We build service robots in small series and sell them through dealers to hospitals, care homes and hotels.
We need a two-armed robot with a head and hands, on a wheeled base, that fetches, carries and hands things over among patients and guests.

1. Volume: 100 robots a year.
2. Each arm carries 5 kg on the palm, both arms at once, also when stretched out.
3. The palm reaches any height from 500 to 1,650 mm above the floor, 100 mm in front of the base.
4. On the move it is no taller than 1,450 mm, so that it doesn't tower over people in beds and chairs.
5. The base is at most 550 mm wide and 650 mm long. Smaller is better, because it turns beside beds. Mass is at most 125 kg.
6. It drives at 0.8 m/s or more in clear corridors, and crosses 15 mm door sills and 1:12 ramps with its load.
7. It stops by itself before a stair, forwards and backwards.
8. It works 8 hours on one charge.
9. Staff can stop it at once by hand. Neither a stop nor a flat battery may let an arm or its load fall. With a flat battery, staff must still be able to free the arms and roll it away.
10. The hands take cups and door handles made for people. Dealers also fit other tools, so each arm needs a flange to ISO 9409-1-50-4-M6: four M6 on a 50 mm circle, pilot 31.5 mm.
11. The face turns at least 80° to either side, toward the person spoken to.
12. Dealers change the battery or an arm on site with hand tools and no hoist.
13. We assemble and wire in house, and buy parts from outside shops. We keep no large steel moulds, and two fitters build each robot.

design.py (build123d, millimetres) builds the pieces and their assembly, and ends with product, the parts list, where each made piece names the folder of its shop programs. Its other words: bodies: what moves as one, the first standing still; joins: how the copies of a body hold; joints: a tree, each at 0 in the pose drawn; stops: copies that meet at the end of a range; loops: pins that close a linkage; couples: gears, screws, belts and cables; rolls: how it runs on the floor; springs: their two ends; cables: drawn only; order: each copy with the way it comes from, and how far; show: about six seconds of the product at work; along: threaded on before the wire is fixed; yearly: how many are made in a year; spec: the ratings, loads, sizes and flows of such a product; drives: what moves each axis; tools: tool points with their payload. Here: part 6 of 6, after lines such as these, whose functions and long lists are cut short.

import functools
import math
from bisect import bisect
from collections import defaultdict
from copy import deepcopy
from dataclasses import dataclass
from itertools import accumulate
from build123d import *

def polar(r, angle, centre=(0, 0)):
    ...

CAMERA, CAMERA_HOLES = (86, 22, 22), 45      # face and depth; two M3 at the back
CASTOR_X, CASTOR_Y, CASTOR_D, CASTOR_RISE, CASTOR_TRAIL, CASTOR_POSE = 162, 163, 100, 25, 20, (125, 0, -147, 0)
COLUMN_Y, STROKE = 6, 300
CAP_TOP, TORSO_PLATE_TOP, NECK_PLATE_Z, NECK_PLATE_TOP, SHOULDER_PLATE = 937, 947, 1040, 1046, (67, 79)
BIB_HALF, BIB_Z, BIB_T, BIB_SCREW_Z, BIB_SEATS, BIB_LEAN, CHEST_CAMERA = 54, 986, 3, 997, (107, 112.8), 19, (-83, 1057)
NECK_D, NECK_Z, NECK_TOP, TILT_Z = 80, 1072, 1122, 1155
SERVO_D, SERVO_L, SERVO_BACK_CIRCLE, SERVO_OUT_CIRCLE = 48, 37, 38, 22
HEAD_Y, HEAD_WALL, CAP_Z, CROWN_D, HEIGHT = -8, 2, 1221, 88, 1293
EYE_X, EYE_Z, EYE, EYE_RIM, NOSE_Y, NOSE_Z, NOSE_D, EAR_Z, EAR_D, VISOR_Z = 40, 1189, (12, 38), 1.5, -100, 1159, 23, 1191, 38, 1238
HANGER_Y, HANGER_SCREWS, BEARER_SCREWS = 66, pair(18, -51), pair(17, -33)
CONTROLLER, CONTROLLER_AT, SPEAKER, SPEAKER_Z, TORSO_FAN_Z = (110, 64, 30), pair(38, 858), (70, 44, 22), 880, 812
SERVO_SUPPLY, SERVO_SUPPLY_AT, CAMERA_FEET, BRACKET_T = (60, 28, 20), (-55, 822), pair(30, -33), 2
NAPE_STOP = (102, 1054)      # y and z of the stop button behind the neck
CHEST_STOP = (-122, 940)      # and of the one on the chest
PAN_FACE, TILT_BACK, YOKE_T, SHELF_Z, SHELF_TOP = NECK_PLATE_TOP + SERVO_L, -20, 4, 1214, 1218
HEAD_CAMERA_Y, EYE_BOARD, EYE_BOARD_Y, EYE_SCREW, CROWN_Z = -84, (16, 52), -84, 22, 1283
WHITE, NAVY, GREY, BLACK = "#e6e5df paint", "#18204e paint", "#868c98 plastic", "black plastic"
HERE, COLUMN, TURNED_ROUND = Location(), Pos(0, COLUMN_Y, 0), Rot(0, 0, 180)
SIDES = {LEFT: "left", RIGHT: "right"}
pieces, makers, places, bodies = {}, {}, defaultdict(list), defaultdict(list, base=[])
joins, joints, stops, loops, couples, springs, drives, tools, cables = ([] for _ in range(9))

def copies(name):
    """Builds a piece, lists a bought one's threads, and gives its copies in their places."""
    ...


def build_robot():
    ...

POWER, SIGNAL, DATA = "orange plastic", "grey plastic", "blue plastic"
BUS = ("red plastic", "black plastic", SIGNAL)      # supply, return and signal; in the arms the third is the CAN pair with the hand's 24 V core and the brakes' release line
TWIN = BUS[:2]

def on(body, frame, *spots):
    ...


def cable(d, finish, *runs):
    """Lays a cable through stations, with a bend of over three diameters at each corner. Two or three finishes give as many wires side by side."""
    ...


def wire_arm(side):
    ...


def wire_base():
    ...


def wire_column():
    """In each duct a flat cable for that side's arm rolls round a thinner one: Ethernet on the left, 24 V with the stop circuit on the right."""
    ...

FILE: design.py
def wire_torso():
    top, wall = CONTROLLER_AT[0][1] + CONTROLLER[0] / 2, HANGER_Y + 2

    def torso(*spots):
        return on("torso", COLUMN, *spots)

    for d, finish, z in ((6, POWER, 880), (6, DATA, 840)):
        cable(d, finish, torso((6, 83, z), (-6, 83, z)))
    for z in (SERVO_SUPPLY_AT[1] - 10, SERVO_SUPPLY_AT[1] + 10):
        cable(4, POWER, torso((-70, 80, z), (-92, 80, z), (-92, -wall - 10, z), (SERVO_SUPPLY_AT[0] - SERVO_SUPPLY[1] / 2, -wall - 10, z)))
    for step in (0, 4):
        y, z = NAPE_STOP[0] - 40, NAPE_STOP[1] + step
        cable(1.2, TWIN, torso((-4, y, z), (-4, y - 8, z), (-30 - step, y - 8, z), (-40 - step, 78, 1000), (-40 - step, 78, top)))
        y, z = CHEST_STOP[0] + 40, CHEST_STOP[1] + step
        cable(1.2, TWIN, torso((-4, y, z), (-4, y + 7, z), (-88, y + 7, z), (-88, 75, z), (step - 62, 75, z), (step - 62, 75, top)))
    cable(1.4, BUS, torso((-70, 80, 880), (-88, 80, 880), (-88, -80, SPEAKER_Z), (-SPEAKER[0] / 2, -80, SPEAKER_Z)))
    cable(1.2, TWIN, torso((70, 80, 830), (88, 80, 830), (88, -wall - 8, TORSO_FAN_Z), (30, -wall - 8, TORSO_FAN_Z)))
    cable(2.5, DATA, torso((56, 80, top), (56, 80, 1000), (40, 50, 1056), (35, 10, CHEST_CAMERA[1]), (35, CHEST_CAMERA[0] + CAMERA[2], CHEST_CAMERA[1])))
    cable(3, SIGNAL, torso((62, 88, top), (62, 88, 975), (12, 52, 1004), (0, 17, 1026), (0, 17, NECK_PLATE_TOP)))
    # The head's leads are threaded down through the pan servo by their 7 mm locking plugs; their USB-C ends stay in the head.
    pass_by = [(-12, -40, TILT_Z + 25), (-24, -38, SHELF_Z - 10)]
    heads = [(3, [], [(0, 0, TILT_Z - SERVO_D / 2)]),
             (3, [*pass_by, (-24, -38, VISOR_Z), (0, -40, VISOR_Z), (0, HEAD_CAMERA_Y + CAMERA[2], VISOR_Z)], [(-8, -30, 1128)]),
             (2.5, [(-16, -36, TILT_Z + 25), (-28, -34, SHELF_Z), (-20, HEAD_Y - 14, 1255), (-20, HEAD_Y - 14, CROWN_Z - 7)], [(-13, -29, 1128)]),
             (2, [(0, -44, TILT_Z + 20), (EYE_X, -62, EYE_Z), (EYE_X, EYE_BOARD_Y, EYE_Z)], [(0, -31, 1128)]),
             (2, [(-4, -46, TILT_Z + 20), (-EYE_X, -62, EYE_Z), (-EYE_X, EYE_BOARD_Y, EYE_Z)], [(-3.5, -31, 1128)])]
    for k, (d, head, neck) in enumerate(heads):
        x, bore = (52, -50, -55, -60, -64)[k], polar(3, 72 * k + 90)
        cable(d, BLACK, torso((x, 88, top), (x, 88, 980), (x / 4, 50, 1012), (*bore, 1020), (*bore, NECK_PLATE_Z)), on("neck", COLUMN, (*bore, PAN_FACE + 14), *neck), on("head", COLUMN, *head))


def lay_cables():
    wire_base()
    wire_column()
    wire_torso()
    for side in SIDES:
        wire_arm(side)


def both_arms(*angles):
    return {f"{word} A{k}": angle * (1 if k == 4 else side) for side, word in SIDES.items() for k, angle in enumerate(angles, 1)}


def grip(fingers, swing, thumb):
    digits = {**dict.fromkeys(("index", "middle", "ring", "little"), fingers), "thumb swing": swing, "thumb": thumb}
    return {f"{word} {digit}": angle for word in SIDES.values() for digit, angle in digits.items()}


robot = build_robot()
lay_cables()

if __name__ == "__main__":
    assembly = Compound(children=[
        *copies("Chassis plate"),  # Chassis plate
        *copies("Cable bush 12x12"),  # Cable bush 12x12
        *copies("Deck post"),  # Deck post
        *copies("Cap screw M8x25"),  # Cap screw M8x25
        *copies("Battery tray"),  # Battery tray
        *copies("Cap screw M6x12"),  # Cap screw M6x12
        *copies("Sensor bracket"),  # Sensor bracket
        *copies("Cap screw M4x12"),  # Cap screw M4x12
        *copies("Floor sensor"),  # Floor sensor
        *copies("Cap screw M3x10"),  # Cap screw M3x10
        *copies("Castor mount"),  # Castor mount
        *copies("Castor fork"),  # Castor fork
        *copies("Castor wheel"),  # Castor wheel
        *copies("Castor tyre"),  # Castor tyre
        *copies("Cap screw M10x25"),  # Cap screw M10x25
        *copies("Axle block"),  # Axle block
        *copies("Rocker bush"),  # Rocker bush
        *copies("Rocker plate"),  # Rocker plate
        *copies("Cap screw M8x50"),  # Cap screw M8x50
        *copies("Bump stop"),  # Bump stop
        *copies("Castor arm"),  # Castor arm
        *copies("Cap screw M8x40"),  # Cap screw M8x40
        *copies("Cap screw M10x30"),  # Cap screw M10x30
        *copies("Rocker lug"),  # Rocker lug
        *copies("Rocker pin"),  # Rocker pin
        *copies("Large washer"),  # Large washer
        *copies("Cap screw M6x10"),  # Cap screw M6x10
        *copies("Hub motor stator"),  # Hub motor stator
        *copies("Drive wheel"),  # Drive wheel
        *copies("Set screw M8x8"),  # Set screw M8x8
        *copies("Cap screw M6x25"),  # Cap screw M6x25
        *copies("Strut lug"),  # Strut lug
        *copies("Strut cylinder"),  # Strut cylinder
        *copies("Strut rod"),  # Strut rod
        *copies("Strut screw"),  # Strut screw
        *copies("Wheel drive"),  # Wheel drive
        *copies("Contactor"),  # Contactor
        *copies("Fuse holder"),  # Fuse holder
        *copies("Brake chopper"),  # Brake chopper
        *copies("Board spacer"),  # Board spacer
        *copies("Power board"),  # Power board
        *copies("Cap screw M3x16"),  # Cap screw M3x16
        *copies("Battery socket"),  # Battery socket
        *copies("Lidar deck"),  # Lidar deck
        *copies("Slot post"),  # Slot post
        *copies("Cap screw M8x20"),  # Cap screw M8x20
        *copies("Lidar"),  # Lidar
        *copies("Cap screw M4x8"),  # Cap screw M4x8
        *copies("Front skirt"),  # Front skirt
        *copies("Panel block"),  # Panel block
        *copies("Grey panel"),  # Grey panel
        *copies("Camera holder"),  # Camera holder
        *copies("Front rim"),  # Front rim
        *copies("Depth camera"),  # Depth camera
        *copies("Depth camera glass"),  # Depth camera glass
        *copies("Cap screw M3x8"),  # Cap screw M3x8
        *copies("Left skirt"),  # Left skirt
        *copies("Side rim"),  # Side rim
        *copies("Threaded insert"),  # Threaded insert
        *copies("Right skirt"),  # Right skirt
        *copies("Cap screw M4x25"),  # Cap screw M4x25
        *copies("Cover spacer"),  # Cover spacer
        *copies("Deck cover"),  # Deck cover
        *copies("Cover washer"),  # Cover washer
        *copies("Button screw M4x25"),  # Button screw M4x25
        *copies("Trunk post"),  # Trunk post
        *copies("Upper deck"),  # Upper deck
        *copies("Foot post"),  # Foot post
        *copies("Button screw M8x25"),  # Button screw M8x25
        *copies("Lid post"),  # Lid post
        *copies("Button screw M4x16"),  # Button screw M4x16
        *copies("Computer"),  # Computer
        *copies("Converter 24 V"),  # Converter 24 V
        *copies("Converter 12 V"),  # Converter 12 V
        *copies("Lift drive"),  # Lift drive
        *copies("Fuse block"),  # Fuse block
        *copies("Safety relay"),  # Safety relay
        *copies("Release battery"),  # Release battery
        *copies("Network switch"),  # Network switch
        *copies("Inertial sensor"),  # Inertial sensor
        *copies("Edge sensor"),  # Edge sensor
        *copies("Finger guard"),  # Finger guard
        *copies("Fan"),  # Fan
        *copies("Mast"),  # Mast
        *copies("Rail"),  # Rail
        *copies("Carriage"),  # Carriage
        *copies("Cap screw M4x16"),  # Cap screw M4x16
        *copies("Limit switch"),  # Limit switch
        *copies("Cap screw M3x12"),  # Cap screw M3x12
        *copies("Lift buffer"),  # Lift buffer
        *copies("Ram"),  # Ram
        *copies("Cap screw M4x14"),  # Cap screw M4x14
        *copies("Left loop duct"),  # Left loop duct
        *copies("Cable tie mount 16"),  # Cable tie mount 16
        *copies("Right loop duct"),  # Right loop duct
        *copies("Nut plate"),  # Nut plate
        *copies("Cap screw M5x20"),  # Cap screw M5x20
        *copies("Ball screw"),  # Ball screw
        *copies("Ball nut"),  # Ball nut
        *copies("Stop collar"),  # Stop collar
        *copies("Cap screw M6x16"),  # Cap screw M6x16
        *copies("Foot plate"),  # Foot plate
        *copies("Cable bush 18x15"),  # Cable bush 18x15
        *copies("Screw support"),  # Screw support
        *copies("Screw support race"),  # Screw support race
        *copies("Screw brake"),  # Screw brake
        *copies("Screw brake disc"),  # Screw brake disc
        *copies("Cap screw M4x45"),  # Cap screw M4x45
        *copies("Lid support"),  # Lid support
        *copies("Cap screw M4x20"),  # Cap screw M4x20
        *copies("Lock nut"),  # Lock nut
        *copies("Cap screw M6x30"),  # Cap screw M6x30
        *copies("Inner sleeve"),  # Inner sleeve
        *copies("Button screw M4x10"),  # Button screw M4x10
        *copies("Lift motor"),  # Lift motor
        *copies("Lift motor shaft"),  # Lift motor shaft
        *copies("Motor pulley"),  # Motor pulley
        *copies("Set screw M4x6"),  # Set screw M4x6
        *copies("Cap screw M5x16"),  # Cap screw M5x16
        *copies("Lift belt"),  # Lift belt
        *copies("Screw pulley"),  # Screw pulley
        *copies("Pulley washer"),  # Pulley washer
        *copies("Cap screw M4x10"),  # Cap screw M4x10
        *copies("Tension roller stud"),  # Tension roller stud
        *copies("Tension roller"),  # Tension roller
        *copies("Outer sleeve"),  # Outer sleeve
        *copies("Glide pad"),  # Glide pad
        *copies("Pad washer"),  # Pad washer
        *copies("Tapping screw 2.2x4.5"),  # Tapping screw 2.2x4.5
        *copies("Sleeve cap"),  # Sleeve cap
        *copies("Cable bush 18x12"),  # Cable bush 18x12
        *copies("Sleeve screw"),  # Sleeve screw
        *copies("Cap screw M8x30"),  # Cap screw M8x30
        *copies("Waist band"),  # Waist band
        *copies("Band bracket"),  # Band bracket
        *copies("Cap screw M3x6"),  # Cap screw M3x6
        *copies("Button screw M3x6"),  # Button screw M3x6
        *copies("Torso plate"),  # Torso plate
        *copies("Cable bush 18x10"),  # Cable bush 18x10
        *copies("Cable clamp"),  # Cable clamp
        *copies("Shoulder plate"),  # Shoulder plate
        *copies("Large motor housing"),  # Large motor housing
        *copies("Bearing 6803 inner ring"),  # Bearing 6803 inner ring
        *copies("Bearing 6803 outer ring"),  # Bearing 6803 outer ring
        *copies("Large stator"),  # Large stator
        *copies("Large motor shaft"),  # Large motor shaft
        *copies("Large rotor"),  # Large rotor
        *copies("Large end shim"),  # Large end shim
        *copies("Large end bell"),  # Large end bell
        *copies("Lead sleeve"),  # Lead sleeve
        *copies("Large shaft seal"),  # Large shaft seal
        *copies("Large tube seal"),  # Large tube seal
        *copies("Large circular spline"),  # Large circular spline
        *copies("Large flexspline"),  # Large flexspline
        *copies("Large wave generator"),  # Large wave generator
        *copies("Large output tube"),  # Large output tube
        *copies("Dowel 3x24"),  # Dowel 3x24
        *copies("Dowel 5x12"),  # Dowel 5x12
        *copies("Large brake"),  # Large brake
        *copies("Large brake disc"),  # Large brake disc
        *copies("Cap screw M2x10"),  # Cap screw M2x10
        *copies("Dowel 1.5x10"),  # Dowel 1.5x10
        *copies("Large motor encoder ring"),  # Large motor encoder ring
        *copies("Large output encoder ring"),  # Large output encoder ring
        *copies("Driver spacer"),  # Driver spacer
        *copies("Large driver board"),  # Large driver board
        *copies("Large bus plug"),  # Large bus plug
        *copies("Cap screw M3x25"),  # Cap screw M3x25
        *copies("Shoulder hub"),  # Shoulder hub
        *copies("Neck plate"),  # Neck plate
        *copies("Cable bush 12x6"),  # Cable bush 12x6
        *copies("Neck servo"),  # Neck servo
        *copies("Neck servo output"),  # Neck servo output
        *copies("Button screw M4x12"),  # Button screw M4x12
        *copies("Cap screw M6x20"),  # Cap screw M6x20
        *copies("Hanger"),  # Hanger
        *copies("Speaker"),  # Speaker
        *copies("Servo converter"),  # Servo converter
        *copies("Front shell bearer"),  # Front shell bearer
        *copies("Arm controller"),  # Arm controller
        *copies("Rear shell bearer"),  # Rear shell bearer
        *copies("Wrist yoke"),  # Wrist yoke
        *copies("Wrist cross"),  # Wrist cross
        *copies("Small motor housing"),  # Small motor housing
        *copies("Bearing 6701 inner ring"),  # Bearing 6701 inner ring
        *copies("Bearing 6701 outer ring"),  # Bearing 6701 outer ring
        *copies("Small stator"),  # Small stator
        *copies("Small motor shaft"),  # Small motor shaft
        *copies("Small rotor"),  # Small rotor
        *copies("Small end shim"),  # Small end shim
        *copies("Small end bell"),  # Small end bell
        *copies("Small shaft seal"),  # Small shaft seal
        *copies("Small tube seal"),  # Small tube seal
        *copies("Small circular spline"),  # Small circular spline
        *copies("Small flexspline"),  # Small flexspline
        *copies("Small wave generator"),  # Small wave generator
        *copies("Small output tube"),  # Small output tube
        *copies("Dowel 2.5x20"),  # Dowel 2.5x20
        *copies("Dowel 3x8"),  # Dowel 3x8
        *copies("Small brake"),  # Small brake
        *copies("Small brake disc"),  # Small brake disc
        *copies("Cap screw M2x8"),  # Cap screw M2x8
        *copies("Small motor encoder ring"),  # Small motor encoder ring
        *copies("Small output encoder ring"),  # Small output encoder ring
        *copies("Small driver board"),  # Small driver board
        *copies("Small bus plug"),  # Small bus plug
        *copies("Cap screw M2.5x20"),  # Cap screw M2.5x20
        *copies("Wrist bush"),  # Wrist bush
        *copies("Wrist cap"),  # Wrist cap
        *copies("Wrist dome"),  # Wrist dome
        *copies("Guide button"),  # Guide button
        *copies("Bearing 688 inner ring"),  # Bearing 688 inner ring
        *copies("Bearing 688 outer ring"),  # Bearing 688 outer ring
        *copies("Rod screw"),  # Rod screw
        *copies("Rod washer"),  # Rod washer
        *copies("Rod bush"),  # Rod bush
        *copies("Wrist rod"),  # Wrist rod
        *copies("Trunnion shim"),  # Trunnion shim
        *copies("Forearm"),  # Forearm
        *copies("Wrist crank"),  # Wrist crank
        *copies("Upper trunnion"),  # Upper trunnion
        *copies("Trunnion cover"),  # Trunnion cover
        *copies("Lower trunnion"),  # Lower trunnion
        *copies("Forearm hatch"),  # Forearm hatch
        *copies("Set screw M4x8"),  # Set screw M4x8
        *copies("Blanking screw"),  # Blanking screw
        *copies("Elbow yoke"),  # Elbow yoke
        *copies("Elbow yoke plug"),  # Elbow yoke plug
        *copies("Upper arm"),  # Upper arm
        *copies("Medium motor housing"),  # Medium motor housing
        *copies("Bearing 6802 inner ring"),  # Bearing 6802 inner ring
        *copies("Bearing 6802 outer ring"),  # Bearing 6802 outer ring
        *copies("Medium stator"),  # Medium stator
        *copies("Medium motor shaft"),  # Medium motor shaft
        *copies("Medium rotor"),  # Medium rotor
        *copies("Medium end shim"),  # Medium end shim
        *copies("Medium end bell"),  # Medium end bell
        *copies("Medium shaft seal"),  # Medium shaft seal
        *copies("Medium tube seal"),  # Medium tube seal
        *copies("Medium circular spline"),  # Medium circular spline
        *copies("Medium flexspline"),  # Medium flexspline
        *copies("Medium wave generator"),  # Medium wave generator
        *copies("Medium output tube"),  # Medium output tube
        *copies("Dowel 3x22"),  # Dowel 3x22
        *copies("Dowel 4x10"),  # Dowel 4x10
        *copies("Medium brake"),  # Medium brake
        *copies("Medium brake disc"),  # Medium brake disc
        *copies("Medium motor encoder ring"),  # Medium motor encoder ring
        *copies("Medium output encoder ring"),  # Medium output encoder ring
        *copies("Medium driver board"),  # Medium driver board
        *copies("Medium bus plug"),  # Medium bus plug
        *copies("Cap screw M3x22"),  # Cap screw M3x22
        *copies("Elbow bush"),  # Elbow bush
        *copies("Elbow cap"),  # Elbow cap
        *copies("Elbow dome"),  # Elbow dome
        *copies("Shoulder yoke"),  # Shoulder yoke
        *copies("Shoulder yoke plug"),  # Shoulder yoke plug
        *copies("Shoulder link"),  # Shoulder link
        *copies("Shoulder bush"),  # Shoulder bush
        *copies("Shoulder cap"),  # Shoulder cap
        *copies("Cover magnet"),  # Cover magnet
        *copies("Shoulder cover"),  # Shoulder cover
        *copies("Cap screw M2x4"),  # Cap screw M2x4
        *copies("Tool flange"),  # Tool flange
        *copies("Dowel 3x16"),  # Dowel 3x16
        *copies("Tool socket"),  # Tool socket
        *copies("Wrist adapter"),  # Wrist adapter
        *copies("Dowel 6x12"),  # Dowel 6x12
        *copies("Left palm"),  # Left palm
        *copies("Finger actuator"),  # Finger actuator
        *copies("Finger actuator rod"),  # Finger actuator rod
        *copies("Phalanx"),  # Phalanx
        *copies("Finger link"),  # Finger link
        *copies("Fingertip"),  # Fingertip
        *copies("Coiled pin 2x16"),  # Coiled pin 2x16
        *copies("Coiled pin 2x6"),  # Coiled pin 2x6
        *copies("Short fingertip"),  # Short fingertip
        *copies("Finger axle"),  # Finger axle
        *copies("Thumb"),  # Thumb
        *copies("Thumb base"),  # Thumb base
        *copies("Thumb swing hub"),  # Thumb swing hub
        *copies("Coiled pin 4x22"),  # Coiled pin 4x22
        *copies("Dowel 3x12"),  # Dowel 3x12
        *copies("Thumb swing servo"),  # Thumb swing servo
        *copies("Thumb swing shaft"),  # Thumb swing shaft
        *copies("Hand controller"),  # Hand controller
        *copies("Hand cover"),  # Hand cover
        *copies("Tapping screw 2.2x13"),  # Tapping screw 2.2x13
        *copies("Countersunk screw M5x16"),  # Countersunk screw M5x16
        *copies("Right palm"),  # Right palm
        *copies("Front torso shell"),  # Front torso shell
        *copies("Front shell tongue"),  # Front shell tongue
        *copies("Chest hatch"),  # Chest hatch
        *copies("Stop seat"),  # Stop seat
        *copies("Seam tongue"),  # Seam tongue
        *copies("Rear torso shell"),  # Rear torso shell
        *copies("Rear shell tongue"),  # Rear shell tongue
        *copies("Front bib"),  # Front bib
        *copies("Camera bracket"),  # Camera bracket
        *copies("Button screw M3x10"),  # Button screw M3x10
        *copies("Rear bib"),  # Rear bib
        *copies("Stop button"),  # Stop button
        *copies("Button nut"),  # Button nut
        *copies("Neck yoke"),  # Neck yoke
        *copies("Cable bush 12x4"),  # Cable bush 12x4
        *copies("Neck sleeve"),  # Neck sleeve
        *copies("Head frame"),  # Head frame
        *copies("Face"),  # Face
        *copies("Left eye"),  # Left eye
        *copies("Right eye"),  # Right eye
        *copies("Eye board"),  # Eye board
        *copies("Tapping screw 2.2x6.5"),  # Tapping screw 2.2x6.5
        *copies("Nose"),  # Nose
        *copies("Tapping screw 2.9x13"),  # Tapping screw 2.9x13
        *copies("Rear head shell"),  # Rear head shell
        *copies("Tapping screw 2.9x9.5"),  # Tapping screw 2.9x9.5
        *copies("Head cap"),  # Head cap
        *copies("Visor"),  # Visor
        *copies("Microphone array"),  # Microphone array
        *copies("Crown"),  # Crown
        *copies("Battery"),  # Battery
        *copies("Cap screw M5x12"),  # Cap screw M5x12
        *copies("Tail cover"),  # Tail cover
        *copies("Charging contacts"),  # Charging contacts
        *copies("Tier shell"),  # Tier shell
        *copies("Sonar"),  # Sonar
        *copies("Tier back"),  # Tier back

        *copies("Start button"),  # Start button
        *copies("Main switch"),  # Main switch
        *copies("Release button"),  # Release button
        *copies("Freewheel switch"),  # Freewheel switch
        *copies("Front lid"),  # Front lid
        *copies("Rear lid"),  # Rear lid
        *copies("Motor hood"),  # Motor hood
        *copies("Pressure strip"),  # Pressure strip
    ])

product = {
    "name": "Zeals D1 service robot",
    "yearly": 100,
    "pieces": pieces,
    "bodies": bodies,
    "joins": joins,
    "joints": joints,
    "stops": stops,
    "loops": loops,
    "couples": couples,
    "springs": springs,
    "drives": drives,
    "tools": tools,
    "rolls": {"along": [0, -1, 0], "wheels": [["left wheel", "Drive wheel-1"], ["right wheel", "Drive wheel-2"], ["castor 2 wheel", "Castor tyre-2"], ["castor 4 wheel", "Castor tyre-4"]]},
    # Rails. Battery 48 V, 60 A fused, by its blind-mate socket and 8 mm2 wires to the power board; every 8 mm2 wire ends there on an 85 A screw terminal.
    #   Charging 15 A: contacts, 20 A fuse in the right holder, ideal diode on the power board (0.5 W), which keeps the contacts dead off the dock.
    #   The main switch works the battery's on-off input, by the socket's two signal contacts.
    #   Motor rail 48 V, 40 A lasting and 85 A for 2 s, in 8 mm2: power board, contactors 1 and 2 in series, then the precharge resistor,
    #   which contactor 3 bridges 0.3 s later, and back to the board. From there: brake chopper; wheel drive (2 x 15 A peak, 30 A fuse in the right holder);
    #   up the rear post to the fuse block under the rear lid, for the lift drive (15 A) and, by a flat cable of 2 x 2 mm2 each, the arm controllers (20 A each).
    #   An arm controller's electronic fuse lets 10 A last and 20 A pass for 2 s; the arm's 48 V wires are ETFE, from 1.5 mm2 down to 0.75 (13 A).
    #   Servo rail 24 V, 6 A: from the motor rail by the servo converter, through the arm controllers to the neck servos and the hands (2 A each).
    #   Logic rail 48 V, 10 A fuse in the left holder, which stays on at a stop and feeds no drive's power stage: power board, rear post, converters.
    #   24 V, 10 A: converter to the safety relay, and through it (3 A) and the right duct to the arm controllers' logic.
    #   12 V, 12 A and 5 V, 3 A: converter to computer, network switch and base fan; sensors take their supply from their data cable.
    #   Release rail 24 V, 3 A fused: from the release battery, which the 24 V rail keeps charged, so it is live after a stop, switched off and with the pack flat or out.
    #   While its button is held, an arm's seven brakes (0.9 A, by its flat cable and bus) or the lift's two are open. The load sinks slowly on shorted windings:
    #   the lift drive's dynamic brake closes without power, and a turning joint's own voltage wakes its board.
    #   The freewheel switch opens both wheel brakes. These lines run with the stop circuit, by the safety relay's terminals, and reach no power stage.
    #   The opening contact of each release button and of the freewheel switch trips a stop and blocks the reset, so a released coil never stays on the motor rail.
    #   Mean draw 200 W: logic 120, arm and screw brakes held at half voltage 13, struts 2, drives and motors 65. Nine tenths of the 1,920 Wh last 8.6 hours.
    # Motors, brakes and both encoders of A1 to A7: the joint's own driver board (three phase wires, two brake wires, encoder chips on the board);
    #   the boards hang on the arm controller's bus, which passes through each hollow shaft. Guide button: A7 board.
    # Finger and thumb servos: hand controller, by three wires each; it hangs on the bus by the tool socket and the white loop.
    # Hub motors with encoders and brakes, strut valves, floor sensor: wheel drive. Lift motor with brake and encoder, screw brake, both limit switches: lift drive,
    #   which closes both brakes as soon as the motor no longer feels the torso's weight.
    #   The pressure strip on the hood is wired to it too: pressed, it stops the lift and raises it by 50, but not while the lift's release button is held. Over its last 100 the lift sinks at 30 mm/s.
    # Neck servos, torso fan, speaker, chest and head cameras, microphones, eye boards: arm controllers; the head's cables pass through the pan servo.
    # Lidar: network switch. Base camera, sonars, inertial sensor: computer.
    # All three stop buttons (base, nape and chest, two channels), start button, edge sensors: safety relay, with an output of its own for each contactor.
    #   A stop is of category 1: its instant output makes wheel drive, lift drive and arm controllers brake on their ramps, and at standstill, or after 0.8 s,
    #   it drops the contactors. That cuts all 31 drives, locks the struts and closes the brakes of wheels, lift and A1 to A7; the neck can then be moved by hand.
    #   After a reset, an edge sensor that still sees a drop blocks only travel toward it, by the wheel drive's direction inputs, so the robot can back away.
    #   In reverse, with the lift raised or with a load beyond the base, the controller keeps to 0.3 m/s and 0.5 m/s2, at a stop too; with 2 x 5 kg at full reach and height it would tip at 1.3 m/s2.
    #   Slopes over 1.5 degrees, known from the map and the inertial sensor, are taken up to 1:12, as slowly, with the lift down and the hands within 250 of the column;
    #   else the base stops at their start. With 2 x 5 kg a stop downhill then asks a friction of 0.42, and 1.3 of the 3.4 m/s2 that would tip it.
    #   The struts open only with no load behind. On level floor they are open in steady travel, and lock as the speed or the pitch changes.
    #   At a sill or a ramp's ends, known from the map or by a slipping drive wheel, they open from rest too and stay open, with the lift down and 0.5 m/s2 at most,
    #   so the drive wheels keep the floor. Locked, 168 Nm right the robot backward, 84 with the load behind.
    "cables": cables,
    "order": robot.steps,      # pieces only; each cable is threaded and plugged before its joint or cover is closed
    "show": [{"move": {"roll": 300, "neck pan": 35, **{f"castor {k} swivel": -angle for k, angle in enumerate(CASTOR_POSE, 1) if angle}}, "seconds": 1},
             {"move": {"neck pan": 0, "neck tilt": 25, **both_arms(-65, 8, 10, 45, 20, 15, 15)}, "seconds": 1},
             {"move": grip(55, 60, 10), "seconds": 0.5},
             {"move": {"lift": STROKE, "neck tilt": -10, **both_arms(-50, 0, 0, 15, 10, -15, 25)}, "seconds": 3},
             {"move": {**grip(0, 0, 0), "neck pan": -35, "neck tilt": 0}, "seconds": 0.5}],
    "spec": {"size": [None, None, HEIGHT], "grams": 110000, "volts": 48, "watts": 200, "run_hours": 8},
}
